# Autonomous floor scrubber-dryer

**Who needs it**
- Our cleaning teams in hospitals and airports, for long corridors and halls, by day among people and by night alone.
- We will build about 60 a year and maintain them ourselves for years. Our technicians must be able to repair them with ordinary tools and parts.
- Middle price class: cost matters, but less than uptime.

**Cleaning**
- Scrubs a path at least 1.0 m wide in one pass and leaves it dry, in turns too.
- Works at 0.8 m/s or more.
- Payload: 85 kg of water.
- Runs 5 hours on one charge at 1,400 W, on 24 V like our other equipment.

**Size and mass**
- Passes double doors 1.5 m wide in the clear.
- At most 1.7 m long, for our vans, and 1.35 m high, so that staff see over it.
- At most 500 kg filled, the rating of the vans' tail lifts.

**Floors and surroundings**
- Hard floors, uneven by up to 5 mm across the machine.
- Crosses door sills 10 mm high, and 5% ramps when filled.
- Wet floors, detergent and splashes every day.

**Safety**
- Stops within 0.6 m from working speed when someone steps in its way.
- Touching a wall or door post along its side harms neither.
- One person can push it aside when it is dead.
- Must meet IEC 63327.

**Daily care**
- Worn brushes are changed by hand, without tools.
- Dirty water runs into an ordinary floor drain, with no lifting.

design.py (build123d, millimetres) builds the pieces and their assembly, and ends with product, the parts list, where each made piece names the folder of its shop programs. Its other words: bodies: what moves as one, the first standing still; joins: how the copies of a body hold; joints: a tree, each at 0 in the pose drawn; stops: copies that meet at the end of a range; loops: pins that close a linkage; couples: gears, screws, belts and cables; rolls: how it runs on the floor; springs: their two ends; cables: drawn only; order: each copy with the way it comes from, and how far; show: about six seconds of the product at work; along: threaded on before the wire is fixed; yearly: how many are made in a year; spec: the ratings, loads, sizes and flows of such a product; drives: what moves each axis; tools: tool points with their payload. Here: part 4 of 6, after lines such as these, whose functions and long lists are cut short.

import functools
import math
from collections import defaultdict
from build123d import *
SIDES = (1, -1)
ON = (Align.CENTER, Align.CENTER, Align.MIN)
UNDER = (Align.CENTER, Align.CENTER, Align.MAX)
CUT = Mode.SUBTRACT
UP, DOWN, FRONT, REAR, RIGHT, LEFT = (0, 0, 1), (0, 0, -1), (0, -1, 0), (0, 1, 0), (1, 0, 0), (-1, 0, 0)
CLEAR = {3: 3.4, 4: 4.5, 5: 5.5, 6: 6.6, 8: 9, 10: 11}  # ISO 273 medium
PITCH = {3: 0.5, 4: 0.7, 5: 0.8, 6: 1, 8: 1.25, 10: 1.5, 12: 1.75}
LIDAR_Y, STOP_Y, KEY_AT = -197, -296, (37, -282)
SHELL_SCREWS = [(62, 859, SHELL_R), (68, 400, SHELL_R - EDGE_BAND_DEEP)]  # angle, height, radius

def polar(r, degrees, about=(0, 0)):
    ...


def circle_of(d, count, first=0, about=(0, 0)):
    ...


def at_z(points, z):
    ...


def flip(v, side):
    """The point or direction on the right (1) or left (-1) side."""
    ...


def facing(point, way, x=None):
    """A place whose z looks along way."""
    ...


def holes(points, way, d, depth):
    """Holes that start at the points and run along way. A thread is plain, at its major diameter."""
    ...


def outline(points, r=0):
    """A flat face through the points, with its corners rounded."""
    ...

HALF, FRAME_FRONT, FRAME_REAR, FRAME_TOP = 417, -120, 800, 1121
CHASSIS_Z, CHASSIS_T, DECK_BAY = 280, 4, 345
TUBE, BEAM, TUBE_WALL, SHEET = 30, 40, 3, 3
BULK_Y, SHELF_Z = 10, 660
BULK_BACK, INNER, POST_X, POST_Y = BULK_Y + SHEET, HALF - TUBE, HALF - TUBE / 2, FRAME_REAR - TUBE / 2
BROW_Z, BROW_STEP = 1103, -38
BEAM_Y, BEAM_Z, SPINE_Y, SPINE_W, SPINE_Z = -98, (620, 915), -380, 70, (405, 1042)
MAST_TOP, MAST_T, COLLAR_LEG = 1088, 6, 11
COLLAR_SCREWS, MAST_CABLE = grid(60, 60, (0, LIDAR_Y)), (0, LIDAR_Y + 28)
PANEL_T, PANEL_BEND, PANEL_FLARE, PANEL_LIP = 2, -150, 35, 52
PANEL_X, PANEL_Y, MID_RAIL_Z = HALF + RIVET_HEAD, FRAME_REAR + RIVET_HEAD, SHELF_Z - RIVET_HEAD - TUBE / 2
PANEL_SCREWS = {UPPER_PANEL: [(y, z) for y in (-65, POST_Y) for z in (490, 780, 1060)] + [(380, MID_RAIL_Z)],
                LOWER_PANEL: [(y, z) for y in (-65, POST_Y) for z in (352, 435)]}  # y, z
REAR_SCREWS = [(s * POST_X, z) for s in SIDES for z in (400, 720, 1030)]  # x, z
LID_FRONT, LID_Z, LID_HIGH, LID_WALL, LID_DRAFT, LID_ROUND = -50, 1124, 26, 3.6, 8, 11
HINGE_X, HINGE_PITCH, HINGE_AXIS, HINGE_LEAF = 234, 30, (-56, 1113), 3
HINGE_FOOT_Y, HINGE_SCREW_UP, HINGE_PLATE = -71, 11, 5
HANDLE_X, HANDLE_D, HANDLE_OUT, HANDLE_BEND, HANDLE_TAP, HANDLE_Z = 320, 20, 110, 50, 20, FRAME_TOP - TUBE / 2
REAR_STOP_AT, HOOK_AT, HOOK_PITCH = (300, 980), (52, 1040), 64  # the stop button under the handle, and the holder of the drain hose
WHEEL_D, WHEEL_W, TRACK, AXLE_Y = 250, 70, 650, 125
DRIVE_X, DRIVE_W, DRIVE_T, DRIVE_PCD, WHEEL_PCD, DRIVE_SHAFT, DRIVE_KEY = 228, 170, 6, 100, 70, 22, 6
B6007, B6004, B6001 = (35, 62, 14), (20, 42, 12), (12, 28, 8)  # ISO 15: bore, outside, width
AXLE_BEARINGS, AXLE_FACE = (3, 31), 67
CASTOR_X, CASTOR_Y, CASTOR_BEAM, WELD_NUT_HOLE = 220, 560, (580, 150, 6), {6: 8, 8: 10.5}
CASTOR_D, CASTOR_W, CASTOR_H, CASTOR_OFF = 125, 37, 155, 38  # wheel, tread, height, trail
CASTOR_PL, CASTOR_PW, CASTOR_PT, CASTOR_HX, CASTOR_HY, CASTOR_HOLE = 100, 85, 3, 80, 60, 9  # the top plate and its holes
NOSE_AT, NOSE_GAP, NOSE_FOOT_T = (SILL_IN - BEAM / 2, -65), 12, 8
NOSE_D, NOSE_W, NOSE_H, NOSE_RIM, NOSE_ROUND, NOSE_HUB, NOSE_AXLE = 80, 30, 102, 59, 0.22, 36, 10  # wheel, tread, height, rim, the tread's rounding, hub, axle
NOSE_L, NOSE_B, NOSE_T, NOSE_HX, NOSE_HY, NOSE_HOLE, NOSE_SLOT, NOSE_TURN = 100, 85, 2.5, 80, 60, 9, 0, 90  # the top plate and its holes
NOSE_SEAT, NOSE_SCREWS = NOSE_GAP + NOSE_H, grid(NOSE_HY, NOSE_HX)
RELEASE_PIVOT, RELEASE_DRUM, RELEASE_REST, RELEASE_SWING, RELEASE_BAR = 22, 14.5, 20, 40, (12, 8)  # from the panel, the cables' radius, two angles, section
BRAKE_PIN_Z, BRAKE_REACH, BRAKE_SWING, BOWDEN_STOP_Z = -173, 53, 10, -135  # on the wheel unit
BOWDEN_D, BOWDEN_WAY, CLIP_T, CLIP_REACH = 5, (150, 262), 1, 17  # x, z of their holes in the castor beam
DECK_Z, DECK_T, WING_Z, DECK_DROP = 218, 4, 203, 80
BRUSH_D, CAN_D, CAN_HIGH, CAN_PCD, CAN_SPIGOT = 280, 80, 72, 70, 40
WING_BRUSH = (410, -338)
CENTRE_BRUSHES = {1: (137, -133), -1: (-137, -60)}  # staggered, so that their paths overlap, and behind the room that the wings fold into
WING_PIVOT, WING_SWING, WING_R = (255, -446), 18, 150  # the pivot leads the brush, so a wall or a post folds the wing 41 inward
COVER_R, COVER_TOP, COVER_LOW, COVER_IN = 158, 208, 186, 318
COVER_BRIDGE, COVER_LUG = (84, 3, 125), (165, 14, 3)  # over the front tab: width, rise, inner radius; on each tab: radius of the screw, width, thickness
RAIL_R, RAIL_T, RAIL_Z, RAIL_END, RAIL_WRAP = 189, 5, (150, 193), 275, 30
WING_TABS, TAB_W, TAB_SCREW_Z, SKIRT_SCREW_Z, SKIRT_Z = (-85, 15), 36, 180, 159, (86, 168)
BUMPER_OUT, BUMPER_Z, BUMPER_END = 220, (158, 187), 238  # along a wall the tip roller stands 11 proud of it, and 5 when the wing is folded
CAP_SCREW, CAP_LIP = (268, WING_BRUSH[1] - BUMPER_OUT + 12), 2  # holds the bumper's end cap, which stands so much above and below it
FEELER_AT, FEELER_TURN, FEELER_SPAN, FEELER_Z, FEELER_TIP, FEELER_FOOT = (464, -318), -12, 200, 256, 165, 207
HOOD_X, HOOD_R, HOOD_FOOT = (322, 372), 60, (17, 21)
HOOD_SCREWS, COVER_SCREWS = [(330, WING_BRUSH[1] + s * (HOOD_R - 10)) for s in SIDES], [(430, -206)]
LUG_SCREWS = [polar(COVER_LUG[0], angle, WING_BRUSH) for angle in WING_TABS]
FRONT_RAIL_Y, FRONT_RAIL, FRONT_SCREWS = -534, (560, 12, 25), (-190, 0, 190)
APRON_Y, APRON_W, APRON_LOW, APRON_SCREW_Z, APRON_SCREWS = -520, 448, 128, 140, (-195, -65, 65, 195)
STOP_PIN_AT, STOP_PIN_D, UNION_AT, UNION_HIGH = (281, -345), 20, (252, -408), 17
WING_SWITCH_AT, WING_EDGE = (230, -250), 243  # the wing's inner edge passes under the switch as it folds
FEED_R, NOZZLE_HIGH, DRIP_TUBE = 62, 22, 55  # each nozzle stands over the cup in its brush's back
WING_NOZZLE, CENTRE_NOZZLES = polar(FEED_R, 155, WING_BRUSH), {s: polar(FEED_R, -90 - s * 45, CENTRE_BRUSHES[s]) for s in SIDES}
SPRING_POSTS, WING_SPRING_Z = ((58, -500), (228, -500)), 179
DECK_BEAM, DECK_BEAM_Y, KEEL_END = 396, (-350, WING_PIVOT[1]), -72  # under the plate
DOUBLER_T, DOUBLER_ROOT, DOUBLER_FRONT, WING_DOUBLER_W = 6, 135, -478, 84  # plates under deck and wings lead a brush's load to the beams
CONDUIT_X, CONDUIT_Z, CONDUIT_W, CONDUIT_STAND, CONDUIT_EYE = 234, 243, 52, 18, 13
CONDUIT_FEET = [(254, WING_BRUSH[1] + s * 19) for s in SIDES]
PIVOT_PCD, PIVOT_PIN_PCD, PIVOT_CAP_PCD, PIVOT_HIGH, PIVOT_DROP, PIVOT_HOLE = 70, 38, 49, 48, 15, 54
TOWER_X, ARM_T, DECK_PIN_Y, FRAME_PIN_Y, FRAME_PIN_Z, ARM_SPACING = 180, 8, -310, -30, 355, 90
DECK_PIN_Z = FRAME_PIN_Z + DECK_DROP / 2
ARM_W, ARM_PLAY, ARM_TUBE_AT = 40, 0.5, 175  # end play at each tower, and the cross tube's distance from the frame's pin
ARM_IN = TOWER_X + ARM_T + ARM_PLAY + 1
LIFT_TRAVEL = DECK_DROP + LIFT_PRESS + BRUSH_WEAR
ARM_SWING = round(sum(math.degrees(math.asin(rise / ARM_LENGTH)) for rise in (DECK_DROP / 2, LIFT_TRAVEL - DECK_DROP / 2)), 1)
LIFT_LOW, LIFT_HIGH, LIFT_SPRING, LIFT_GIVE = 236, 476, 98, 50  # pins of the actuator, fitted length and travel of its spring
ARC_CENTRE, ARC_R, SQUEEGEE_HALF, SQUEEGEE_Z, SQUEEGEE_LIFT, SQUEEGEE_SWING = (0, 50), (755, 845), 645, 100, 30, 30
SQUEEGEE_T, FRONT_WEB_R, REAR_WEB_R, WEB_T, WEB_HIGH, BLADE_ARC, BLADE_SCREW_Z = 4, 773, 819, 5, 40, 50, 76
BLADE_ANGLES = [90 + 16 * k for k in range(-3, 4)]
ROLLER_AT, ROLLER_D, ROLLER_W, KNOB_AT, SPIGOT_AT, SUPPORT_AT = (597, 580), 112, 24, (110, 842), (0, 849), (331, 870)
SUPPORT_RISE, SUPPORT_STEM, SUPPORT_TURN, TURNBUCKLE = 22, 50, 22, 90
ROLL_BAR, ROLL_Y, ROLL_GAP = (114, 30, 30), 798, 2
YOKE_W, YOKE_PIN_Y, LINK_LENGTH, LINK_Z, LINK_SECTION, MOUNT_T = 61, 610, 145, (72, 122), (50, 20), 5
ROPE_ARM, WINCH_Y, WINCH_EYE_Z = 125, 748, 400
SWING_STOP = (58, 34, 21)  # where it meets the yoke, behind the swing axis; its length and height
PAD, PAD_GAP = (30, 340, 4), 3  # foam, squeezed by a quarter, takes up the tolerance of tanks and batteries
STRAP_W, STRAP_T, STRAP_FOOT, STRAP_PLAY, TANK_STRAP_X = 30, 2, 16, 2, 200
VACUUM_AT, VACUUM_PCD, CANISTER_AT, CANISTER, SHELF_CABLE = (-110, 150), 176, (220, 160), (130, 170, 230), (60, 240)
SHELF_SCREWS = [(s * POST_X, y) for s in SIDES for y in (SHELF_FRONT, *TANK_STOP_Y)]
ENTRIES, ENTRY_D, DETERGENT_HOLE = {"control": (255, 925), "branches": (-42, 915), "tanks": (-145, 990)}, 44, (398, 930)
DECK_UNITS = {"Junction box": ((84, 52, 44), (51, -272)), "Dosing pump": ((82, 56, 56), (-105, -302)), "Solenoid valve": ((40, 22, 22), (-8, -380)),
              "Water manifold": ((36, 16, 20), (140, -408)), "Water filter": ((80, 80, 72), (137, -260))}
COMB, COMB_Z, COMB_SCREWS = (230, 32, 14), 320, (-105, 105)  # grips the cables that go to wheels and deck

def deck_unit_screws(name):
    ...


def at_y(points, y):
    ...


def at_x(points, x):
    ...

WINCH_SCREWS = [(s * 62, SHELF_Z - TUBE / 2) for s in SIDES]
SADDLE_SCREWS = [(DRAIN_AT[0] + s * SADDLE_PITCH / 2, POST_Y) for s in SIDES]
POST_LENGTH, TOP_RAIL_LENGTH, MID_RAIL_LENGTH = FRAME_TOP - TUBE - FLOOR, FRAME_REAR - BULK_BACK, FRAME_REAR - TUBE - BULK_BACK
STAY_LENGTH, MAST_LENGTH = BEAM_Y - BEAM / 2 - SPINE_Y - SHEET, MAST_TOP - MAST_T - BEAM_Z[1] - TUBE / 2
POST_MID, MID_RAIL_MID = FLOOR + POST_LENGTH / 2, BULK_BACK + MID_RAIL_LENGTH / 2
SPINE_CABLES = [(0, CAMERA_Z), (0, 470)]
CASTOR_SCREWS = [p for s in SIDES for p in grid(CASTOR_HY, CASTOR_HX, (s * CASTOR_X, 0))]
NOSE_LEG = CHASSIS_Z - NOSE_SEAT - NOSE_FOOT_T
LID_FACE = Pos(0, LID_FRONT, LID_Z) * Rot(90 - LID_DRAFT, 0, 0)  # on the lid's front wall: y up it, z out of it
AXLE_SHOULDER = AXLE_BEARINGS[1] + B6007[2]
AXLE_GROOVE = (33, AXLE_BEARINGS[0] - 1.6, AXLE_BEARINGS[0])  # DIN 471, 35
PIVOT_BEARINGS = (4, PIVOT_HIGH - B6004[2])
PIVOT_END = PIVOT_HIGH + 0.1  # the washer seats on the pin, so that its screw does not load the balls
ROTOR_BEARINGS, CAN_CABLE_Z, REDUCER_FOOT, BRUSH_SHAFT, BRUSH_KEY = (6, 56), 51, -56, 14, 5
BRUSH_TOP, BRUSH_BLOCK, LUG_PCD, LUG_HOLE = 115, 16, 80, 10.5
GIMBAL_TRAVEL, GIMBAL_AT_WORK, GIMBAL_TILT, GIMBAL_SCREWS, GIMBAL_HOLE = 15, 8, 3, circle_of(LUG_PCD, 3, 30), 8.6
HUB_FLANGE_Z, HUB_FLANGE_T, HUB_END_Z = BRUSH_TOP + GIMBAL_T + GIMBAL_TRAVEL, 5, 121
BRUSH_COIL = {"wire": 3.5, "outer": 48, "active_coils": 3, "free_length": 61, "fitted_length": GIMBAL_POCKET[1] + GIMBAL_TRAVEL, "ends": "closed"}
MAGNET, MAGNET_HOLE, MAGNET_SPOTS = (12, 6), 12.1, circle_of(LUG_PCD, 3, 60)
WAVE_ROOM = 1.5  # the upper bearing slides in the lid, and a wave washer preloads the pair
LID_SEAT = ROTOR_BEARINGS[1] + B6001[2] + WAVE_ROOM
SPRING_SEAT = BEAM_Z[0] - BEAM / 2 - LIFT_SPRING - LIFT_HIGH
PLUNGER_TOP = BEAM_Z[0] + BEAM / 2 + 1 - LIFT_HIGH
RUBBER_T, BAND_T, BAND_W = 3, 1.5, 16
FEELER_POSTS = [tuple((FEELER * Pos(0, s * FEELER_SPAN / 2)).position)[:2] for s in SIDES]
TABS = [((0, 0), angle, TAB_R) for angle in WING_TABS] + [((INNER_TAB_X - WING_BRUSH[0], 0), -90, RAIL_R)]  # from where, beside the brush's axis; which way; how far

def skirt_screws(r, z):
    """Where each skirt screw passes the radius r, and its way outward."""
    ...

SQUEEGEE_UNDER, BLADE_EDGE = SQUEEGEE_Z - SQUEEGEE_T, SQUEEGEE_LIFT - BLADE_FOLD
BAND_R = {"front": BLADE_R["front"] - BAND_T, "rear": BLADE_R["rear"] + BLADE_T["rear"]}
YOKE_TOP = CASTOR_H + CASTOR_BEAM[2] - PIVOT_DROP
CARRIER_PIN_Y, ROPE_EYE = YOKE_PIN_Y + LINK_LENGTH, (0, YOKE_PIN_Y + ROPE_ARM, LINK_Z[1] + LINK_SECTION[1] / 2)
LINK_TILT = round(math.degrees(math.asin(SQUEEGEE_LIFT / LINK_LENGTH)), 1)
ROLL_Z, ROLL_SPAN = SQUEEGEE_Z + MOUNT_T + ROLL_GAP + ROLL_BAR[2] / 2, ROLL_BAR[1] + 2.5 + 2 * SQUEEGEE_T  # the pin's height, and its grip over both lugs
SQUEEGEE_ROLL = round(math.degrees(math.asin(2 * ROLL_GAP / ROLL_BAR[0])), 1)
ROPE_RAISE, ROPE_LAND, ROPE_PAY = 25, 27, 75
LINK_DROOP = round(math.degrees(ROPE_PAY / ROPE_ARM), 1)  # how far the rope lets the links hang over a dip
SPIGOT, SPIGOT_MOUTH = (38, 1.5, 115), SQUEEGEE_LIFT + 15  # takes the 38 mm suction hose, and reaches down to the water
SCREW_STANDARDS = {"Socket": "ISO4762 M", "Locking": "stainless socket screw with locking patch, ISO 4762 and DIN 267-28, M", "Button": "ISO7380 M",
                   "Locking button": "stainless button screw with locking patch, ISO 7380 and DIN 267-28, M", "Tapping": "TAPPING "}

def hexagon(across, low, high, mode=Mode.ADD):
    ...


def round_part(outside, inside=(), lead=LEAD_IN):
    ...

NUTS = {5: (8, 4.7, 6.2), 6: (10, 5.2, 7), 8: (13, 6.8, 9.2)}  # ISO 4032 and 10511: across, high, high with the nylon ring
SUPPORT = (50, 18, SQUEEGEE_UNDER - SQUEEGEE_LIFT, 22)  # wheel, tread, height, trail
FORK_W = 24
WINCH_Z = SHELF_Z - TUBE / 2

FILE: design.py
def make_canister():
    with BuildPart() as canister:
        Box(*CANISTER, align=ON)
        fillet(canister.edges().filter_by(Axis.Y), 20)
        with BuildSketch(*[Plane.XZ.offset(-30 + s * (STRAP_W / 2 + 5.2)) for s in SIDES]):  # two beads guide the strap
            RectangleRounded(CANISTER[0] + 8, CANISTER[2] + 4, 24, align=(Align.CENTER, Align.MIN))
        extrude(amount=5, both=True)
        with Locations((0, -45, CANISTER[2])):
            Cylinder(24, 28, align=ON)
    return canister.part


def make_drain_plug():
    with BuildPart() as plug:
        Box(84, 30, 10, align=ON)
        Box(30, 14, 48, align=ON)
        with Locations((0, -14, 48)):
            Cylinder(22, 44, rotation=(90, 0, 0))
        holes([(s * HOOK_PITCH / 2, 0, 0) for s in SIDES], UP, 4, 8)
    return plug.part


def make_nozzle():
    """Its port swivels, and needs no aiming."""
    with BuildPart() as nozzle:
        add(round_part([(10, -14, 0), (15, 0, NOZZLE_HIGH + 7)]))
        with Locations((0, 0, NOZZLE_HIGH)):
            Cylinder(6.5, 28, align=ON, rotation=(0, 90, 0))
        holes([(0, 0, NOZZLE_HIGH + 2)], DOWN, 6, NOZZLE_HIGH + 16)
        holes([(0, 0, NOZZLE_HIGH)], RIGHT, 5, 28)
    return nozzle.part


def make_drip_tube():
    """Under the plate, it is the nozzle's nut, and points straight down into the brush's cup."""
    with BuildPart() as tube:
        add(round_part([(10, -DRIP_TUBE, 0)]))
        hexagon(14, -18, 0)
        holes([(0, 0, 0)], DOWN, 10, 13)
        holes([(0, 0, 0)], DOWN, 6, DRIP_TUBE)
    return tube.part


def make_hose_union():
    """Anchors a wing's hose beside its pivot. Its two ports swivel on the stud."""
    ports = [(RIGHT, 28), (REAR, 28)]
    with BuildPart() as union:
        add(round_part([(6, -6, 0), (14, 0, UNION_HIGH + 7)]))
        add([Solid.make_cylinder(d / 2, length, Plane((0, 0, UNION_HIGH), z_dir=way)) for d, (way, length) in zip((13, 12), ports)])
        for d, (way, length) in zip((5.5, 5), ports):
            holes([Vector(0, 0, UNION_HIGH) - Vector(way) * 3], way, d, length + 3)
    return union.part


def make_conduit():
    """Corrugated, on a threaded gland; z = 0 on the bracket."""
    ridges = [(21 - 4 * (k % 2), 8 + 4 * k, 12 + 4 * k) for k in range(19)]
    return round_part([(16, -11, 0), (24, 0, 8), *ridges], [(12, -11, ridges[-1][2])], 0.8)


def make_stop_pin():
    return round_part([(STOP_PIN_D, -15, 0), (8, 0, 22)])


def bumper_section(inner, outer, high):
    face = outline([(inner, -high / 2), (outer, -high / 2), (outer, high / 2), (inner, high / 2)])
    return face.fillet_2d(0.42 * high, face.vertices().group_by(Axis.X)[-1])


def make_wing_bumper():
    """About the axis of the wing's brush, and its own middle height."""
    high, inner, end = BUMPER_Z[1] - BUMPER_Z[0], RAIL_R + RAIL_T, RAIL_END - WING_BRUSH[0]
    section = Rot(0, 0, -90) * Rot(90, 0, 0) * bumper_section(inner, BUMPER_OUT, high)
    with BuildPart() as bumper:
        revolve(section, Axis.Z, 90 + RAIL_WRAP)
        extrude(section, amount=-end, dir=LEFT)
        with BuildPart() as cap:
            with Locations(((end + BUMPER_END - WING_BRUSH[0]) / 2 + 3, -(inner + BUMPER_OUT) / 2 - 1.5, 0)):
                Box(RAIL_END - BUMPER_END + 6, BUMPER_OUT - inner + 3, high + 2 * CAP_LIP)
            fillet(cap.edges(), 11)
        holes([(CAP_SCREW[0] - WING_BRUSH[0], CAP_SCREW[1] - WING_BRUSH[1], high)], DOWN, 2.2, 2 * high)
    return bumper.part


def make_front_bumper():
    with BuildPart() as bumper:
        extrude(Rot(0, 0, -90) * Rot(90, 0, 0) * bumper_section(0, 26, 20), amount=298, both=True)
        for end in bumper.faces().filter_by(Axis.X):
            with Locations(Pos(end.center().X, 0, 0)):
                Box(36, 53, 22, align=(Align.MAX if end.center().X > 0 else Align.MIN, Align.CENTER, Align.CENTER))
        split(bisect_by=Plane.XZ, keep=Keep.TOP)
        chamfer([e for e in bumper.edges().filter_by(Axis.Z) if abs(e.center().X) > 297 and e.center().Y < -20], 18)
    return bumper.part


HINGE_W = 52
HINGE_SEAT = BROW_Z + PANEL_T


def make_hinge_foot():
    with BuildPart() as foot:
        with Locations((0, HINGE_FOOT_Y + 3, HINGE_SEAT)):
            Box(HINGE_W, 24, HINGE_LEAF, align=ON)
        with Locations((0, *HINGE_AXIS)):
            Cylinder(6, HINGE_W, rotation=(0, 90, 0))
            Cylinder(6.4, HINGE_W / 2, rotation=(0, 90, 0), mode=CUT)
            Cylinder(3, HINGE_W, rotation=(0, 90, 0))
        holes([(s * HINGE_PITCH / 2, HINGE_FOOT_Y, HINGE_SEAT) for s in SIDES], UP, CLEAR[5], HINGE_LEAF)
    return foot.part


def make_hinge_leaf():
    y, z = HINGE_AXIS
    with BuildPart() as leaf:
        with Locations(LID_FACE * Pos(0, 8.25, -LID_WALL)):
            Box(HINGE_W, 15.5, HINGE_PLATE, align=UNDER)
        with BuildSketch(Plane.YZ):
            add(outline([(y + 2, z - 4), (LID_FRONT + 8.5, LID_Z - 4), (LID_FRONT + 8.5, LID_Z + 2), (LID_FRONT + 4.5, LID_Z + 2), (LID_FRONT + 4, LID_Z - 2), (y, z + 4)]))
            with Locations(HINGE_AXIS):
                Circle(6)
                Circle(3.02, mode=CUT)
        extrude(amount=HINGE_W / 4 - 0.1, both=True)
        add([LID_FACE * Pos(s * HINGE_PITCH / 2, HINGE_SCREW_UP, -10) * Solid.make_cylinder(CLEAR[5] / 2, 10) for s in SIDES], mode=CUT)
    return leaf.part


# ---------------------------------------------------------------- where each copy goes, and in which order
places, bodies, joins, joints, loops, couples, drives, stops, springs = defaultdict(list), {"frame": []}, [], [], [], [], [], [], []
fasteners = {}
HERE = Location()


def put(piece, at=HERE, body="frame", **joined):
    """One copy of a piece; joined names how it is joined to which copies, such as weld=[...]."""
    places[piece].append(at)
    copy = f"{piece}-{len(places[piece])}"
    bodies.setdefault(body, []).append(copy)
    joins.extend([copy, other, how] for how, others in joined.items() for other in ([others] if isinstance(others, str) else others))
    return copy


def turned_by(at, way):
    return [round(v, 4) for v in (at * Pos(*way)).position - at.position]


def step(copies, way, travel=60, at=HERE):
    """travel: a length along way, or a list of that length and the further moves that lead outside."""
    copies, way = [copies] if isinstance(copies, str) else list(copies), turned_by(at, way)
    if isinstance(travel, list):
        return {"put": copies, "path": [[v * travel[0] for v in way], *travel[1:]]}
    return {"put": copies, "from": way, "travel": travel}


def fit(steps, piece, at, way, travel=60, body="frame", **joined):
    """Puts a copy, and adds the step in which it comes from way."""
    copy = put(piece, at, body, **joined)
    steps.append(step(copy, way, travel))
    return copy


def bring(steps, name, group, way, travel=60):
    steps += [{"group": name, "steps": group}, step("@" + name, way, travel)]


def thread(d, low, high, pitch=None, male=True, at=(0, 0)):
    return {"male": male, "d": d, "pitch": pitch or PITCH[d], "from": [at[0], at[1], low], "to": [at[0], at[1], high]}


def screws(steps, kind, d, length, points, way, body="frame", at=HERE, travel=None):
    """Screws whose heads bear at the points and whose shanks run along way."""
    name = f"{kind} screw {'' if kind == 'Tapping' else 'M'}{d}x{length}"
    fasteners[name] = {"bought": f"{SCREW_STANDARDS[kind]}{d}x{length}", "material": "stainless steel", "finish": "stainless steel"}
    if "Locking" in kind:
        fasteners[name]["threads"] = [thread(d, -length, 0)]
    back = tuple(-Vector(way))
    steps.append(step([put(name, at * facing(p, back), body) for p in points], back, travel or length + 2, at))


def nuts(steps, piece, points, way, body="frame", at=HERE, travel=20, **joined):
    """Nuts or washers that bear at the points and come from way."""
    steps.append(step([put(piece, at * facing(p, way), body, **joined) for p in points], way, travel, at))


def joint(name, kind, on, moves, at, axis, **more):
    joints.append({"name": name, "type": kind, "on": on, "moves": moves, "at": list(at), "axis": list(axis), **more})


def bearing(steps, size, at, way, travel, outer_body, inner_body, housing=None, shaft=None):
    """In the axle and pivot housings the outer ring is only a push fit, and shoulders hold it"""
    rings = [put(f"Bearing {size} outer ring", at, outer_body, **({"press": housing} if housing else {})), put(f"Bearing {size} inner ring", at, inner_body, **({"press": shaft} if shaft else {}))]
    steps.append(step(rings, way, travel))
    return rings


def on_bulkhead(x, z, out=0):
    return facing((x, BULK_Y - out, z), FRONT, RIGHT)


def hand(side):
    return "Right" if side > 0 else "Left"


ALONG_X, ALONG_Y = Rot(0, 90, 0), Rot(90, 0, 0)
order = []


def weld_frame():
    """MIG fillet and stitch welds, in a jig; powder coated as one."""
    chassis = fit(order, "Chassis plate", HERE, UP)
    at, channel = Pos(0, CASTOR_Y, CASTOR_H), []
    beam = fit(channel, "Castor beam", at, DOWN, weld=chassis)
    nuts(channel, "Weld nut M8", at_z(CASTOR_SCREWS, CASTOR_BEAM[2]), UP, at=at, weld=beam)
    for s in SIDES:
        fit(channel, "Swing stop", at * Rot(0, 0, -s * SQUEEGEE_SWING) * Pos(s * (YOKE_W / 2 + 0.05), SWING_STOP[0]) * Rot(0, 0, 90 - 90 * s), DOWN, weld=beam)
    bring(order, "castor beam", channel, DOWN)
    wall = fit(order, "Bulkhead", HERE, UP, weld=chassis)
    hangers = [fit(order, "Drive bracket", wheel_place(s), DOWN, weld=chassis) for s in SIDES]
    for s in SIDES:
        fit(order, "Chassis rib", Pos(0, AXLE_Y + s * (DRIVE_W + DRIVE_T) / 2, CHASSIS_Z), DOWN, 240, weld=[chassis, *hangers])
    posts, rails, brackets = [], [], []
    for s in SIDES:
        sill = fit(order, "Sill", Pos(0, (FRAME_FRONT + FRAME_REAR) / 2) * Rot(0, 0, 90 - 90 * s), (s, 0, 0), 80, weld=chassis)
        for y, way in ((FRAME_FRONT - SHEET / 2, FRONT), (FRAME_REAR + SHEET / 2, REAR)):
            fit(order, "Sill cap", Pos(0, y) * Rot(0, 0, 90 - 90 * s), way, weld=sill)
        leg = fit(order, "Nose leg", Pos(*flip(NOSE_AT, s), CHASSIS_Z - NOSE_LEG / 2), DOWN, weld=[chassis, sill])
        fit(order, "Nose foot", Pos(*flip(NOSE_AT, s), NOSE_SEAT), DOWN, weld=leg)
        posts.append(fit(order, f"{hand(s)} rear post", Pos(s * POST_X, POST_Y, POST_MID), UP, 80, weld=chassis))
        fit(order, f"{hand(s)} mid rail", Pos(s * POST_X, MID_RAIL_MID, MID_RAIL_Z), (s, 0, 0), weld=[wall, posts[-1]])
        rails.append(fit(order, "Top rail", Pos(s * POST_X, BULK_BACK + TOP_RAIL_LENGTH / 2, FRAME_TOP - TUBE / 2) * ALONG_Y, UP, weld=[wall, posts[-1]]))
        brackets.append(fit(order, "Arm bracket", Pos(s * (TOWER_X + ARM_T / 2) - ARM_T / 2, 0), FRONT, 150, weld=wall))
        for row, name in enumerate(("Upper shell lug", "Lower shell lug")):
            fit(order, name, Pos(0, 0, SHELL_SCREWS[row][1]) * Rot(0, 90 - 90 * s, 0), FRONT, weld=wall)
    rail = fit(order, "Rear rail", Pos(0, POST_Y, SHELF_Z - TUBE / 2), REAR, weld=posts)
    fit(order, "Isolator plate", HERE, REAR, weld=rail)
    rail = fit(order, "Handle rail", Pos(0, POST_Y, HANDLE_Z), REAR, weld=rails)
    order.append(step([put("Rail sleeve", facing((s * HANDLE_X, FRAME_REAR - TUBE, HANDLE_Z), REAR), weld=rail) for s in SIDES], REAR))  # dressed flush
    beams = [fit(order, "Lift beam", Pos(0, BEAM_Y, BEAM_Z[0]), FRONT, 160, weld=[wall, *brackets]), fit(order, "Upper beam", Pos(0, BEAM_Y, BEAM_Z[1]) * ALONG_X, FRONT, 160, weld=wall)]
    stays = [fit(order, "Spine stay", Pos(0, BEAM_Y - BEAM / 2 - STAY_LENGTH / 2, z) * ALONG_Y, FRONT, weld=beam) for z, beam in zip(BEAM_Z, beams)]
    fit(order, "Sensor spine", HERE, FRONT, weld=stays)
    mast = fit(order, "Lidar mast", Pos(0, LIDAR_Y, MAST_TOP - MAST_T - MAST_LENGTH / 2), UP, weld=stays[1])
    fit(order, "Mast plate", Pos(0, LIDAR_Y, MAST_TOP), UP, weld=mast)
    fit(order, "Brow", HERE, UP, weld=wall)


def set_rivet_nuts():
    """A tool folds each one's neck to a collar behind the sheet; they are drawn as sold, without it"""
    for s in SIDES:
        spots, post = [p for row in PANEL_SCREWS.values() for p in row], f"{hand(s)} rear post-1"
        for host, there in (("Bulkhead-1", lambda y: y < 0), (f"{hand(s)} mid rail-1", lambda y: 0 < y < POST_Y), (post, lambda y: y == POST_Y)):
            nuts(order, "Rivet nut M5", at_x([p for p in spots if there(p[0])], s * HALF), (s, 0, 0), crimp=host)
        nuts(order, "Rivet nut M5", at_y([p for p in REAR_SCREWS if s * p[0] > 0], FRAME_REAR), REAR, crimp=post)
        nuts(order, "Rivet nut M5", at_z([p for p in SHELF_SCREWS if s * p[0] > 0], MID_RAIL_Z + TUBE / 2), UP, crimp=f"{hand(s)} mid rail-1")
    nuts(order, "Rivet nut M5", at_z(SADDLE_SCREWS, SHELF_Z - TUBE), DOWN, crimp="Rear rail-1")


def line_cable_holes():
    """The bushes snap in behind the sheet"""
    order.append(step([put("Cable bush", facing(p, REAR), press="Sensor spine-1") for p in at_y(SPINE_CABLES, SPINE_Y + SHEET)], REAR, [25, (500, 0, 0)]))
    fit(order, "Long cable bush", Pos(*MAST_CABLE, MAST_TOP), UP, press="Mast plate-1")
    order.append(step([put("Cable entry", on_bulkhead(*p), press="Bulkhead-1") for p in ENTRIES.values()], FRONT, [20, (-100, 0, 60), (0, -500, 0)]))
    fit(order, "Cable bush", facing(at_y([DETERGENT_HOLE], BULK_BACK)[0], REAR), REAR, [25, (-100, 0, 0), (0, 0, 300)], press="Bulkhead-1")
    for s in SIDES:
        fit(order, "Long cable bush", facing(at_y([BOWDEN_WAY], CASTOR_Y + s * CASTOR_BEAM[1] / 2)[0], (0, s, 0)), (0, s, 0), [25, (0, 0, -200)], press="Castor beam-1")
    fit(order, "Cable comb", HERE, FRONT, 150)
    screws(order, "Socket", 4, COMB[1] + SHEET, [(x, BULK_Y - COMB[1], COMB_Z) for x in COMB_SCREWS], REAR)


def wheel_place(side):
    return facing((side * DRIVE_X, AXLE_Y, WHEEL_D / 2), (side, 0, 0), (0, side, 0))


def fit_castor(steps, name, castor, spot, on):
    (d, _, high, trail), top = castor, Pos(*spot)
    axle = (spot[0], spot[1] + trail, spot[2] - high + d / 2)
    piece, ats = ("Support castor", (top, top, Pos(*axle) * ALONG_X)) if castor == SUPPORT else ("Castor", [top * Rot(0, 0, -90)] * 3)
    parts = [put(f"{piece} {part}", at, body) for part, at, body in zip(("top", "fork", "wheel"), ats, (on, f"{name} fork", f"{name} wheel"))]
    steps.append(step(parts, DOWN))
    joint(f"{name} swivel", "hinge", on, f"{name} fork", spot, UP)
    joint(f"{name} wheel", "hinge", f"{name} fork", f"{name} wheel", axle, RIGHT)
    return parts[2]


def fit_nose_castors():
    for s in SIDES:
        name, seat = f"{hand(s).lower()} nose wheel", Pos(*flip(NOSE_AT, s), NOSE_SEAT)
        axle = seat * Pos(0, 0, NOSE_D / 2 - NOSE_H)
        order.append(step([put("Nose castor", seat * Rot(0, 0, 90)), put("Nose castor wheel", seat * Rot(0, 0, 90), name)], DOWN))
        screws(order, "Locking", 8, 12, at_z(NOSE_SCREWS, -NOSE_T), UP, at=seat, travel=100)
        joint(name, "hinge", "frame", name, axle.position, RIGHT)


def fit_wheels():
    rolling = []
    for s in SIDES:
        at, body, out, inward, unit = wheel_place(s), f"{hand(s).lower()} wheel", (s, 0, 0), (-s, 0, 0), []
        housing = fit(unit, "Axle housing", at, out)
        fit(unit, "Shaft seal", at * Pos(0, 0, AXLE_SHOULDER), inward, press=housing)
        axle = put("Axle", at, body)
        bearing(unit, 6007, at * Pos(0, 0, AXLE_BEARINGS[1]), inward, 60, "frame", body, housing, axle)
        unit.append(step(axle, out, 70))  # a sleeve through the housing's open end bears the first inner ring meanwhile
        fit(unit, "Axle spacer", at * Pos(0, 0, AXLE_BEARINGS[0] + B6007[2]), inward)
        bearing(unit, 6007, at * Pos(0, 0, AXLE_BEARINGS[0]), inward, 30, "frame", body, housing, axle)  # pressed by both rings, with the axle's flange on the anvil
        fit(unit, "Circlip 35", at * Pos(0, 0, AXLE_GROOVE[1] + 0.1), inward, 10, body, snap=axle)
        bring(order, f"{body} axle", unit, out, 150)
        motor = [put(name, at) for name in ("Wheel gearbox", "Wheel motor", "Wheel brake", "Wheel encoder")] + [put("Wheel shaft", at, body)]
        arm = f"{hand(s).lower()} brake arm"
        order.append(step([*motor, put("Brake arm", at, arm)], inward, [56, (0, 0, -200)]))
        joint(arm, "hinge", "frame", arm, (at * Pos(0, 0, BRAKE_PIN_Z)).position, (0, -s, 0), range=[0, BRAKE_SWING])
        couples.append({"follows": arm, "drive": "brake release", "ratio": BRAKE_SWING / RELEASE_SWING, "cable": True})
        screws(order, "Locking", 8, 25, at_z(circle_of(DRIVE_PCD, 4, 45), -DRIVE_T - 8), UP, at=at, travel=[212, (0, 0, -200)])
        wheel = [put("Wheel rim", at, body), put("Tyre", at, body)]
        order.append(step(wheel, out, [14, (0, 0, -30), (s * 200, 0, 0)]))  # under the sill
        screws(order, "Locking", 8, 16, at_z(circle_of(WHEEL_PCD, 4, 45), AXLE_FACE + 8), DOWN, body, at)
        joint(body, "hinge", "frame", body, at.position, RIGHT)
        drives.append({"joint": body, "by": [motor[0], motor[-1]], "rated": 26, "peak": 60, "speed": 600, "brake": True})  # 300 W at 3000 rpm, 30:1
        name = f"{hand(s).lower()} castor"
        rolling += [[body, wheel[1]], [f"{name} wheel", fit_castor(order, name, (CASTOR_D, CASTOR_W, CASTOR_H, CASTOR_OFF), (s * CASTOR_X, CASTOR_Y, CASTOR_H), "frame")]]
        for t in SIDES:
            bolts = [(s * CASTOR_X + t * CASTOR_HY / 2, CASTOR_Y + u * CASTOR_HX / 2) for u in SIDES]
            screws(order, "Locking", 8, 16, at_z(bolts, CASTOR_H - CASTOR_PT), UP, travel=[18, (t * 20, 0, 0), (0, 0, -150)])
    return rolling


def fit_pivot(steps, name, at, on, moves, travel):
    """The housing is bolted to the body on, and the pin's flange takes the body moves."""
    unit = []
    housing = fit(unit, "Pivot housing", at, UP, body=on)
    pin, way = put("Pivot pin", at, moves), Vector(turned_by(at, UP))
    up, down = tuple(way), tuple(-way)
    bearing(unit, 6004, at * Pos(0, 0, PIVOT_BEARINGS[0]), up, 60, on, moves, housing, pin)
    unit.append(step(pin, down))  # a sleeve through the housing's open end bears the first inner ring meanwhile
    fit(unit, "Pivot spacer", at * Pos(0, 0, PIVOT_BEARINGS[0] + B6004[2]), up, body=on)
    bearing(unit, 6004, at * Pos(0, 0, PIVOT_BEARINGS[1]), up, 30, on, moves, housing, pin)  # pressed by both rings, with the pin's flange on the anvil
    fit(unit, "Pivot cap", at * Pos(0, 0, PIVOT_HIGH), up, 10, on)
    screws(unit, "Button", 4, 10, at_z(circle_of(PIVOT_CAP_PCD, 3), PIVOT_HIGH + SHEET), DOWN, on, at)
    fit(unit, "Large washer M8", at * Pos(0, 0, PIVOT_END), up, 10, moves)
    screws(unit, "Locking", 8, 16, [(0, 0, PIVOT_END + 2)], DOWN, moves, at)
    bring(steps, name + " pivot", unit, up, travel)
    screws(steps, "Locking", 6, 14, at_z(circle_of(PIVOT_PCD, 4, 45), 8), DOWN, on, at)


def fit_pin(steps, piece, grip, spot, body, travel=None, way=RIGHT, clip=FRONT):
    """A headed pin whose middle lies at y, z. It comes from way, and its clip from clip."""
    at = facing(Vector(0, *spot) + Vector(way) * (grip / 2 - 0.1), way, -Vector(clip))
    pin = fit(steps, piece, at, way, travel or grip + 6, body)
    fit(steps, "E-clip 8", at * Pos(0, 0, -grip - 1), clip, 18, body, snap=pin)


def fit_brush_drive(steps, name, spot, plate_z, on, turn):
    """The can stands on the plate and the reducer hangs under it; four screws clamp both."""
    at, rotor, brush, unit, spindle = Pos(*spot, plate_z) * Rot(0, 0, turn), f"{name} rotor", f"{name} brush", [], []
    can = fit(unit, "Motor can", at, UP, body=on)
    shaft = fit(spindle, "Rotor shaft", at, UP, body=rotor)
    bearing(unit, 6001, at * Pos(0, 0, ROTOR_BEARINGS[0]), UP, 70, on, rotor, can, shaft)  # pressed by its outer ring
    stator = [put("Stator", at, on, glue=can), put("Lower windings", at, on), put("Upper windings", at, on)]
    unit.append(step(stator, UP))
    magnets = fit(spindle, "Rotor", at, UP, 50, rotor, glue=shaft)
    bearing(spindle, 6001, at * Pos(0, 0, ROTOR_BEARINGS[1]), UP, 35, on, rotor, None, shaft)
    bring(unit, name + " spindle", spindle, UP, 85)  # a sleeve through the can's spigot bears the lower inner ring meanwhile
    fit(unit, "Wave washer", at * Pos(0, 0, LID_SEAT - WAVE_ROOM), UP, 10, on)
    fit(unit, "Can lid", at, UP, 20, on)  # liquid gasket, which is not drawn, seals lid, gland and reducer
    fit(unit, "Breather", at * Pos(0, 0, CAN_HIGH), UP, 10, on)
    screws(unit, "Socket", 3, 12, at_z(circle_of(CAN_PCD, 4, 45), CAN_HIGH - 4), DOWN, on, at)
    nuts(unit, "Cable gland", [(-CAN_D / 2, 0, CAN_CABLE_Z)], LEFT, on, at)
    bring(steps, name + " motor", unit, UP, 100)
    reducer = [put("Reducer housing", at, on), put("Reducer input", at, rotor), put("Reducer output", at, brush)]
    steps.append(step(reducer, DOWN))
    screws(steps, "Locking", 5, 20, at_z(circle_of(CAN_PCD, 4, 45), -10), UP, on, at)
    joint(brush, "hinge", on, brush, at.position, UP)
    joint(rotor, "hinge", on, rotor, at.position, UP)
    couples.append({"follows": rotor, "drive": brush, "ratio": 10, "between": reducer[1:], "unit": True})
    drives.append({"joint": brush, "by": [stator[0], magnets], "rated": 7.5, "peak": 20, "speed": 1560})  # 0.85 N m at 2600 rpm, 10:1
    return at


def fit_feed(steps, spot, plate_z, body, turn):
    fit(steps, "Nozzle", Pos(*spot, plate_z) * Rot(0, 0, turn), UP, 100, body)
    fit(steps, "Drip tube", Pos(*spot, plate_z - DECK_T), DOWN, 80, body)


def fit_brush(steps, name, at):
    """A brush is changed by hand: it is pulled off three magnets, which hold eight times its weight."""
    brush, disc, unit, short = f"{name} brush", f"{name} disc", [], at.position.Z < DECK_Z
    level = lambda z: at * Pos(0, 0, z - at.position.Z)
    back, seat, flange, end = level(BRUSH_TOP), level(HUB_FLANGE_Z - BRUSH_COIL["fitted_length"]), level(HUB_FLANGE_Z), level(HUB_END_Z - 1.6)
    gimbal = fit(unit, "Brush gimbal", back, UP, body=disc)
    magnets = [put("Magnet", back * Pos(*spot), disc, glue=gimbal) for spot in MAGNET_SPOTS]
    unit.append(step(magnets, DOWN, 30))
    spring = fit(unit, "Brush spring", seat, UP, body=disc)
    hub = fit(unit, "Short brush hub" if short else "Long brush hub", at, UP, body=brush)
    pins = [put("Shoulder screw 8x20", flange * Pos(*spot, HUB_FLANGE_T), disc) for spot in GIMBAL_SCREWS]
    unit.append(step(pins, UP, 50))
    bring(steps, brush + " hub", unit, DOWN, 80)
    fit(steps, "Large washer M6", end, DOWN, 60, brush)
    screws(steps, "Locking", 6, 16 if short else 30, [(0, 0, 0)], UP, brush, end, 60)
    steps.append(step([put("Brush", back, disc), put("Brush drive plate", back, disc, magnet=magnets)], DOWN))
    springs.append({"copy": spring, "from": [disc, tuple(seat.position)], "to": [brush, tuple(flange.position)]})
    tilting = f"{name} gimbal"  # at work it tilts about any level axis in the hub's flange; the joint lists one
    joint(tilting, "turn-slide", brush, disc, level(HUB_FLANGE_Z + HUB_FLANGE_T / 2 - GIMBAL_AT_WORK).position, UP, about=turned_by(at, RIGHT),
          range={"slide": [0, GIMBAL_TRAVEL], "turn": [-GIMBAL_TILT, GIMBAL_TILT]}, after={f"{tilting}.slide": GIMBAL_AT_WORK})
    stops.extend([{"joint": f"{tilting}.slide", "at": 0, "between": [pins[0], hub]}, {"joint": f"{tilting}.slide", "at": GIMBAL_TRAVEL, "between": [gimbal, hub]}])

def fit_wing(deck, s):
    wing, name, steps, feeler = f"{hand(s).lower()} wing", hand(s), [], []
    mirrored = lambda points, z: [flip(p, s) for p in at_z(points, z)]
    centre = Pos(*flip(WING_BRUSH, s))
    plate = fit(steps, f"{name} wing plate", HERE, UP, body=wing)
    fit(steps, "Wing doubler", Pos(0, 0, WING_Z - DECK_T - DOUBLER_T / 2) * Rot(0, 90 - 90 * s, 0), DOWN, body=wing, weld=plate)  # fillet welds along both sides and round the end
    rail = fit(steps, f"{name} guard rail", centre, DOWN, body=wing)
    for start, angle, reach in TABS:
        way, washer = flip((*polar(1, angle), 0), s), 1.2 * (reach == RAIL_R)  # where the rail is straight, a washer keeps the tip inside it
        seat = lambda r: mirrored([polar(r, angle, start)], TAB_SCREW_Z)
        if washer:
            nuts(steps, "Large washer M5", seat(reach - DECK_T), tuple(-Vector(way)), wing, centre, 12)
        screws(steps, "Locking button", 5, 10, seat(reach - DECK_T - washer), way, wing, centre)
    fit(steps, f"{name} wing skirt", centre, DOWN, body=wing)
    fit(steps, "Wing skirt strip", centre * Pos(0, 0, SKIRT_SCREW_Z) * Rot(0, 90 - 90 * s, 0), DOWN, 100, wing)
    for point, way in skirt_screws(RAIL_R - RUBBER_T - BAND_T - 0.05, SKIRT_SCREW_Z):
        screws(steps, "Button", 4, 8, [flip(point, s)], flip(way, s), wing, centre)
    fit(steps, "Wing bumper", centre * Pos(0, 0, sum(BUMPER_Z) / 2) * Rot(0, 90 - 90 * s, 0), DOWN, 120, wing, glue=rail)
    screws(steps, "Tapping", 2.9, 9.5, mirrored([CAP_SCREW], BUMPER_Z[1] + CAP_LIP), DOWN, wing)
    fit_pivot(steps, wing, Pos(*flip(WING_PIVOT, s), WING_Z - DECK_T - DOUBLER_T) * Rot(180, 0, 0), wing, "deck", 130)
    fit(steps, f"{name} wing cover", HERE, UP, body=wing)
    screws(steps, "Button", 5, 10, mirrored(COVER_SCREWS, COVER_TOP), DOWN, wing)
    screws(steps, "Button", 5, 8, mirrored(LUG_SCREWS, WING_Z + COVER_LUG[2]), DOWN, wing)
    fit_feed(steps, flip(WING_NOZZLE, s), WING_Z, wing, 90 + 90 * s)
    drive = fit_brush_drive(steps, wing, flip(WING_BRUSH, s), WING_Z, wing, 90 - 90 * s)
    fit(steps, "Cable hood", centre * Pos(0, 0, COVER_TOP) * Rot(0, 0, 90 - 90 * s), UP, 80, wing)
    screws(steps, "Socket", 4, 30, mirrored(HOOD_SCREWS, COVER_TOP + HOOD_FOOT[1]), DOWN, wing)
    steps.append(step([put("Standoff M6x50", Pos(*p), wing) for p in mirrored(FEELER_POSTS, WING_Z)], UP, 20))
    nuts(steps, "Nut M6", mirrored(FEELER_POSTS, WING_Z - DECK_T), DOWN, wing)
    at = Pos(*flip(FEELER_AT, s)) * Rot(0, 0, 90 - s * (90 - FEELER_TURN))
    tip = at * Pos(FEELER_TIP, 0, FEELER_FOOT - 10)
    fit(feeler, "Feeler arm", at, UP, body=wing)
    fit(feeler, "Tip roller", tip * Pos(0, 0, 0.2), DOWN, 20, f"{wing} roller")
    fit(feeler, "Shoulder screw 6x10", tip * Rot(180, 0, 0), DOWN, 25, wing)
    fit(feeler, "Lock nut M5", tip * Pos(0, 0, 10 + SHEET), UP, 15, wing)
    bring(steps, wing + " feeler", feeler, UP, 80)
    screws(steps, "Locking", 6, 12, mirrored(FEELER_POSTS, FEELER_Z), DOWN, wing)
    joint(f"{wing} roller", "hinge", wing, f"{wing} roller", tip.position, UP)
    pin = fit(deck, "Stop pin", Pos(*flip(STOP_PIN_AT, s), DECK_Z - DECK_T - DOUBLER_T), DOWN, 40, "deck")
    fit(deck, "Lock nut M8", Pos(*flip(STOP_PIN_AT, s), DECK_Z), UP, [13, (0, -30, 0), (0, 0, 60)], "deck")
    deck += [{"group": wing, "steps": steps}, {"put": ["@" + wing], "path": [[0, 0, -16], [s * 400, 0, 0]]}]
    screws(deck, "Locking button", 6, 20, mirrored(circle_of(PIVOT_PIN_PCD, 4, 45, WING_PIVOT), DECK_Z), DOWN, "deck")
    deck.append(step([put("Standoff M5x18", Pos(*p), wing) for p in mirrored(CONDUIT_FEET, WING_Z)], UP, 60))
    guide, gland = [], facing((s * (CONDUIT_X + SHEET), WING_BRUSH[1], CONDUIT_Z), (s, 0, 0))
    fit(guide, "Conduit bracket", Pos(s * CONDUIT_FEET[0][0], WING_BRUSH[1], WING_Z + CONDUIT_STAND) * Rot(0, 0, 90 - 90 * s), UP, body=wing)
    fit(guide, "Conduit", gland, (s, 0, 0), 80, wing)
    fit(guide, "Gland nut M16", gland * Pos(0, 0, -SHEET - 5), (-s, 0, 0), 12, wing)
    bring(deck, wing + " conduit", guide, UP, 80)
    screws(deck, "Button", 5, 8, mirrored(CONDUIT_FEET, WING_Z + CONDUIT_STAND + SHEET), DOWN, wing, travel=60)
    for post, top, body in zip(SPRING_POSTS, (DECK_Z, WING_Z), ("deck", wing)):  # a screw anchors each hook; its jam nut is tightened to 6 N m only
        anchor, head = [], WING_SPRING_Z - 1
        screws(anchor, "Socket", 8, top - head, mirrored([post], head), UP, body)
        fit(anchor, "Nut M8", Pos(*flip(post, s), top - DECK_T - NUTS[8][1]), UP, 20, body)
        bring(deck, f"{wing} anchor on {body}", anchor, DOWN, 20)
    ends = [(*flip(post, s), WING_SPRING_Z) for post in SPRING_POSTS]
    spring = fit(deck, "Wing spring", facing(Vector(ends[0]) + Vector(4 * s, 0, 0), (s, 0, 0)), FRONT, 30, "deck")
    springs.append({"copy": spring, "from": ["deck", ends[0]], "to": [wing, ends[1]]})
    joint(wing, "hinge", "deck", wing, (*flip(WING_PIVOT, s), WING_Z), (0, 0, s), range=[0, WING_SWING])
    stops.extend({"joint": wing, "at": end, "between": [plate, pin]} for end in (0, WING_SWING))
    return wing, drive


def fit_deck():
    deck, spindles = [], []
    plate = fit(deck, "Deck plate", HERE, UP, body="deck")
    for s in SIDES:  # fillet welds
        fit(deck, "Deck tower", Pos(s * (TOWER_X + ARM_T / 2) - ARM_T / 2, 0), UP, body="deck", weld=plate)
    fit(deck, "Lift lug", Pos(0, BEAM_Y, LIFT_LOW), UP, body="deck", weld=plate)
    beams = [fit(deck, "Deck beam", Pos(0, y, DECK_Z - DECK_T - TUBE / 2) * ALONG_X, DOWN, body="deck", weld=plate) for y in DECK_BEAM_Y]
    fit(deck, "Deck keel", HERE, DOWN, body="deck", weld=[plate, beams[0]])
    for s in SIDES:  # welded all round
        fit(deck, "Deck doubler", Pos(0, 0, DECK_Z - DECK_T - DOUBLER_T / 2) * Rot(0, 90 - 90 * s, 0), DOWN, body="deck", weld=[plate, *beams])
    rail = fit(deck, "Front rail", Pos(0, FRONT_RAIL_Y, DECK_Z), UP, body="deck")
    fit(deck, "Front apron", HERE, DOWN, body="deck")
    screws(deck, "Button", 5, 16, [(x, FRONT_RAIL_Y, DECK_Z - DECK_T - SHEET) for x in FRONT_SCREWS], UP, "deck")
    fit(deck, "Front bumper", Pos(0, FRONT_RAIL_Y - FRONT_RAIL[1] / 2, DECK_Z + 11.5), FRONT, body="deck", glue=rail)
    for name, y in (("Front skirt", APRON_Y + SHEET), ("Front skirt strip", APRON_Y + SHEET + RUBBER_T)):
        fit(deck, name, facing((0, y, APRON_SCREW_Z), REAR, LEFT), REAR, body="deck")
    screws(deck, "Button", 4, 8, [(x, APRON_Y + SHEET + RUBBER_T + BAND_T, APRON_SCREW_Z) for x in APRON_SCREWS], FRONT, "deck")
    for name, (_, spot) in DECK_UNITS.items():
        fit(deck, name, Pos(*spot, DECK_Z), UP, 100, "deck")
        screws(deck, "Button", 4, 10, at_z(deck_unit_screws(name), DECK_Z - DECK_T), UP, "deck")
    for s in SIDES:
        fit(deck, "Hose union", Pos(*flip(UNION_AT, s), DECK_Z) * Rot(0, 0, 45 + 45 * s), UP, 20, "deck")
        fit_feed(deck, CENTRE_NOZZLES[s], DECK_Z, "deck", 90 + 90 * s)
        switch = Pos(*flip(WING_SWITCH_AT, s), DECK_Z)
        fit(deck, "Wing switch", switch, UP, 30, "deck")
        fit(deck, "Sensor nut M12", switch, UP, 50, "deck")
        fit(deck, "Sensor nut M12", switch * Pos(0, 0, -DECK_T - 4), DOWN, 20, "deck")
        spindles.append(fit_wing(deck, s))
    for s in SIDES:
        name = f"{hand(s).lower()} centre"
        spindles.append((name, fit_brush_drive(deck, name, CENTRE_BRUSHES[s], DECK_Z, "deck", 45 - 45 * s)))
    for name, at in spindles:
        fit_brush(deck, name, at)
    bring(order, "deck", deck, FRONT, 500)


def fit_plunger():
    top, aside = Pos(0, BEAM_Y, LIFT_HIGH), [(100, 0, 0), (0, -400, 0)]
    bushes = [fit(order, "Bush 12x8", facing((0, BEAM_Y, BEAM_Z[0] + s * BEAM / 2), (0, 0, s)), (0, 0, s), [15, *aside], press="Lift beam-1") for s in SIDES]
    plunger = put("Spring plunger", top, "plunger")
    spring = fit(order, "Lift spring", top * Pos(0, 0, SPRING_SEAT), DOWN, [20, *aside], "plunger")
    order.append(step(plunger, DOWN, 500))
    washer = fit(order, "Large washer M8", top * Pos(0, 0, PLUNGER_TOP), UP, [10, *aside], "plunger")
    screws(order, "Locking button", 8, 16, [(0, 0, PLUNGER_TOP + 2)], DOWN, "plunger", top, [18, *aside])
    springs.append({"copy": spring, "from": ["plunger", (0, BEAM_Y, LIFT_HIGH + SPRING_SEAT)], "to": ["frame", (0, BEAM_Y, BEAM_Z[0] - BEAM / 2)]})
    joint("deck spring", "slide", "frame", "plunger", top.position, UP, range=[0, LIFT_GIVE], after={"deck lift": DECK_DROP})  # it gives once the brushes have landed
    stops.extend([{"joint": "deck spring", "at": 0, "between": [washer, bushes[0]]}, {"joint": "deck spring", "at": LIFT_GIVE, "between": [plunger, bushes[1]]}])


ARM_FRAMES = {"upper arms": ARM_SPACING, "lower arms": 0}


def arm_pins(name, x):
    """On the frame, and on the deck."""
    return [(x, FRAME_PIN_Y, FRAME_PIN_Z + ARM_FRAMES[name]), (x, DECK_PIN_Y, DECK_PIN_Z + ARM_FRAMES[name])]


def pin_arms(name, end, body):
    for s in SIDES:
        fit(order, "Shoulder screw 12x10", facing(arm_pins(name, s * (TOWER_X + ARM_T + 10))[end], (s, 0, 0)), (s, 0, 0), 30, body)
        nuts(order, "Thin nut M10", [arm_pins(name, s * TOWER_X)[end]], (-s, 0, 0), body)


def fit_deck_lift():
    """The actuator and both arm frames are hung first; then the deck slides in between the arms."""
    top = Pos(0, BEAM_Y, LIFT_HIGH)
    actuator = [put("Deck actuator", top, "actuator"), put("Deck actuator rod", top, "actuator rod")]
    order.append(step(actuator, FRONT, [35, (0, -100, 70), (90, 0, 0), (0, -400, 0)]))
    fit_pin(order, "Actuator pin", FORK_W + 0.2, (BEAM_Y, LIFT_HIGH), "actuator", [60, (0, 0, 70), (0, -500, 0)])
    for name in ARM_FRAMES:
        (start, end), frame = (Vector(p) for p in arm_pins(name, 0)), []
        along = (end - start).normalized()
        tube = fit(frame, "Arm tube", facing(start + along * ARM_TUBE_AT, RIGHT, along), UP, body=name)
        for s in SIDES:  # fillet welds, in a jig with a mandrel through each pair of bores
            bar = fit(frame, "Deck arm", facing((start + end) / 2 + Vector(s * (ARM_IN + ARM_T / 2), 0, 0), RIGHT, along), (s, 0, 0), body=name, weld=tube)
            frame.append(step([put("Bush 12x8", facing(p, (-s, 0, 0)), name, press=bar) for p in arm_pins(name, s * ARM_IN)], (-s, 0, 0), 15))
        bring(order, name, frame, FRONT, [60, (0, 0, -130), (0, -400, 0)])
        pin_arms(name, 0, "frame")
        joint(name, "hinge", "frame", name, start, RIGHT, range=[0, ARM_SWING])
    fit_deck()
    for name in ARM_FRAMES:
        pin_arms(name, 1, "deck")
    fit_pin(order, "Actuator pin", FORK_W + 0.2, (BEAM_Y, LIFT_LOW), "actuator rod", [50, (0, 0, 90), (0, -500, 0)])
    joint("deck level", "hinge", "lower arms", "deck", arm_pins("lower arms", 0)[1], RIGHT, range=[-ARM_SWING, 0])
    loops.append({"between": ["upper arms", "deck"], "at": arm_pins("upper arms", 0)[1], "axis": RIGHT})
    joint("actuator swing", "hinge", "plunger", "actuator", top.position, RIGHT, range=[-2, 2])
    joint("deck lift", "slide", "actuator", "actuator rod", top.position, DOWN, range=[0, LIFT_TRAVEL])
    loops.append({"between": ["actuator rod", "deck"], "at": (0, BEAM_Y, LIFT_LOW), "axis": RIGHT})
    drives.append({"joint": "deck lift", "by": actuator, "rated": 2200, "peak": 2500, "speed": 15, "brake": True})  # it has no brake, but its screw locks itself


def fit_squeegee():
    axis, yoke, carrier, tool = (0, CASTOR_Y, CASTOR_H + CASTOR_BEAM[2]), [], [], []
    fit_pivot(order, "squeegee", Pos(*axis), "frame", "yoke", 160)
    top = fit(yoke, "Yoke plate", Pos(0, CASTOR_Y), UP, body="yoke")
    cheeks = [fit(yoke, "Yoke cheek", Pos(s * (YOKE_W - SQUEEGEE_T) / 2, CASTOR_Y), DOWN, body="yoke", weld=top) for s in SIDES]  # fillet welds
    bring(order, "yoke", yoke, DOWN)
    stops.extend({"joint": "squeegee swing", "at": -s * SQUEEGEE_SWING, "between": [cheeks[k], f"Swing stop-{k + 1}"]} for k, s in enumerate(SIDES))
    screws(order, "Locking", 6, 12, at_z(circle_of(PIVOT_PIN_PCD, 4, 45, axis), YOKE_TOP - SQUEEGEE_T), UP, "yoke")
    links = ("lower link", "upper link")
    (low, high), middle, link = LINK_Z, YOKE_PIN_Y + LINK_LENGTH / 2, []
    turnbuckle = [put("Turnbuckle", facing((0, middle - TURNBUCKLE / 2, low), REAR, RIGHT), links[0])]
    for s, nut, end in zip(SIDES, ("Turnbuckle nut", "Left-hand nut"), ("Rod end", "Left-hand rod end")):
        turnbuckle += [put(nut, facing((0, middle + s * TURNBUCKLE / 2, low), (0, s, 0), RIGHT), links[0]),
                       put(end, facing((0, middle + s * LINK_LENGTH / 2, low), RIGHT, (0, -s, 0)), links[0])]
    order.append(step(turnbuckle, REAR))
    bar = fit(link, "Squeegee link", Pos(0, middle, high), UP, body=links[1])
    for s in SIDES:
        link.append(step([put("Bush 10x10", facing((s * LINK_SECTION[0] / 2, y, high), (s, 0, 0)), links[1], press=bar) for y in (YOKE_PIN_Y, CARRIER_PIN_Y)], (s, 0, 0), 15))
    fit_pin(order, "Link pin", YOKE_W + 0.2, (YOKE_PIN_Y, low), "yoke")
    bring(order, links[1], link, REAR)
    fit_pin(order, "Link pin", YOKE_W + 0.2, (YOKE_PIN_Y, high), "yoke")
    fit(order, "Rope eye", Pos(*ROPE_EYE), UP, 20, links[1])
    roll, cradle = Pos(0, ROLL_Y, ROLL_Z), []
    bar, mount = fit(carrier, "Roll bar", roll, UP, body="carrier"), fit(cradle, "Carrier plate", HERE, UP, body="squeegee")
    for s in SIDES:  # fillet welds; each pair of holes is reamed in line afterwards
        fit(carrier, "Carrier cheek", Pos(s * (YOKE_W - SQUEEGEE_T) / 2, 0), FRONT, body="carrier", weld=bar)
        fit(cradle, "Roll lug", roll * Pos(0, s * (ROLL_SPAN - SQUEEGEE_T) / 2), UP, body="squeegee", weld=mount)
    for s in SIDES:
        fit(carrier, "Bush 10x10", roll * facing((0, s * ROLL_BAR[1] / 2, 0), (0, s, 0)), (0, s, 0), body="carrier", press=bar)
    bring(carrier, "cradle", cradle, DOWN, 100)
    fit_pin(carrier, "Roll pin", ROLL_SPAN + 0.2, (ROLL_Y, ROLL_Z), "squeegee", 80, REAR, UP)
    bring(order, "carrier", carrier, REAR)
    for z in LINK_Z:
        fit_pin(order, "Link pin", YOKE_W + 0.2, (CARRIER_PIN_Y, z), "carrier")
    plate, centre = fit(tool, "Squeegee plate", HERE, UP, body="squeegee"), Pos(*ARC_CENTRE)
    tool.append(step([put("Weld nut M8", Pos(*flip(KNOB_AT, s), SQUEEGEE_UNDER - 6.5), "squeegee", weld=plate) for s in SIDES], DOWN, 20))
    fit(tool, "Hose spigot", Pos(*SPIGOT_AT, SPIGOT_MOUTH), UP, 80, "squeegee", weld=plate)
    tool.append(step([put("Support bracket", Pos(*flip(SUPPORT_AT, s), SQUEEGEE_Z) * Rot(0, 0, 90 - s * SUPPORT_TURN), "squeegee", weld=plate) for s in SIDES], UP, 80))
    webs = [fit(tool, f"{which.title()} blade web", centre, DOWN, 80, "squeegee", weld=plate) for which in ("front", "rear")]  # stitch welds, sealed between
    tool.append(step([put("Channel plug", centre * Rot(0, 0, 90 + s * (BLADE_ARC - 0.5)), "squeegee", glue=[plate, *webs]) for s in SIDES], DOWN, 80))
    for which, way, face in (("front", 1, BAND_R["front"]), ("rear", -1, BAND_R["rear"] + BAND_T)):
        fit(tool, f"{which.title()} blade", centre, DOWN, 80, "squeegee")
        fit(tool, f"{which.title()} blade band", centre, DOWN, 80, "squeegee")
        for angle in BLADE_ANGLES:
            screws(tool, "Button", 5, 10, [(*polar(face, angle), BLADE_SCREW_Z)], (*polar(way, angle), 0), "squeegee", centre)
    for s in SIDES:
        name, spot = f"{hand(s).lower()} end roller", (*flip(ROLLER_AT, s), SQUEEGEE_Z)
        fit(tool, "End roller", Pos(*spot), UP, body=name)
        fit(tool, "Shoulder screw 10x30", Pos(*spot) * Pos(0, 0, 30), UP, 50, "squeegee")
        nuts(tool, "Nut M8", [(*spot[:2], SQUEEGEE_UNDER)], DOWN, "squeegee", travel=80)
        joint(name, "hinge", "squeegee", name, spot, UP)
        name, shelf, castor = f"{hand(s).lower()} support", Pos(*flip(SUPPORT_AT, s), SQUEEGEE_Z + SUPPORT_RISE), []
        fit_castor(castor, name, SUPPORT, (*flip(SUPPORT_AT, s), SQUEEGEE_UNDER), "squeegee")
        fit(castor, "Nut M8", shelf * Pos(0, 0, -NUTS[8][1]), UP, 40, "squeegee")  # the stem goes 10 up or down in its two nuts
        bring(tool, name, castor, DOWN, 130)
        fit(tool, "Lock nut M8", shelf * Pos(0, 0, SQUEEGEE_T), UP, 40, "squeegee")
    bring(order, "squeegee tool", tool, REAR, 450)
    order.append(step([put("Star knob", Pos(*flip(KNOB_AT, s), SQUEEGEE_Z + MOUNT_T), "squeegee") for s in SIDES], UP, 25))
    joint("squeegee swing", "hinge", "frame", "yoke", axis, UP, range=[-SQUEEGEE_SWING, SQUEEGEE_SWING])
    for name, z in zip(links, LINK_Z):
        joint(name, "hinge", "yoke", name, (0, YOKE_PIN_Y, z), RIGHT, range=[-LINK_DROOP, LINK_TILT])
    joint("squeegee level", "hinge", links[0], "carrier", (0, CARRIER_PIN_Y, low), RIGHT, range=[-LINK_TILT, LINK_DROOP])
    loops.append({"between": [links[1], "carrier"], "at": (0, CARRIER_PIN_Y, high), "axis": RIGHT})
    joint("squeegee roll", "hinge", "carrier", "squeegee", roll.position, REAR, range=[-SQUEEGEE_ROLL, SQUEEGEE_ROLL])
    stops.extend({"joint": "squeegee roll", "at": s * SQUEEGEE_ROLL, "between": [mount, bar]} for s in SIDES)


def fit_winch():
    at = Pos(0, WINCH_Y, WINCH_Z)
    winch = [put("Squeegee actuator", at), put("Squeegee actuator rod", at, "winch rod")]
    order.append(step(winch, FRONT, [3, (0, 0, -42), (0, 200, 0)]))
    screws(order, "Locking", 6, 10, at_y(WINCH_SCREWS, FRAME_REAR - TUBE + TUBE_WALL), FRONT, travel=45)
    joint("squeegee lift", "slide", "frame", "winch rod", at.position, UP, range=[-ROPE_PAY, ROPE_RAISE])
    # The wire rope from the rod to the eye only pulls. Once the support castors have landed it goes slack, and the tool's weight presses the blades.
    couples.append({"follows": "upper link", "drive": "squeegee lift", "ratio": LINK_DROOP / ROPE_PAY, "cable": True})
    drives.append({"joint": "squeegee lift", "by": winch, "rated": 750, "peak": 900, "speed": 15, "brake": True})  # it has no brake, but its screw locks itself


def padded_strap(piece, at, high):
    steps = []
    strap = fit(steps, piece, at, UP)
    fit(steps, "Foam pad", at * Pos(0, 0, high + PAD_GAP - PAD[2]), DOWN, high + 10, glue=strap)
    return strap, steps
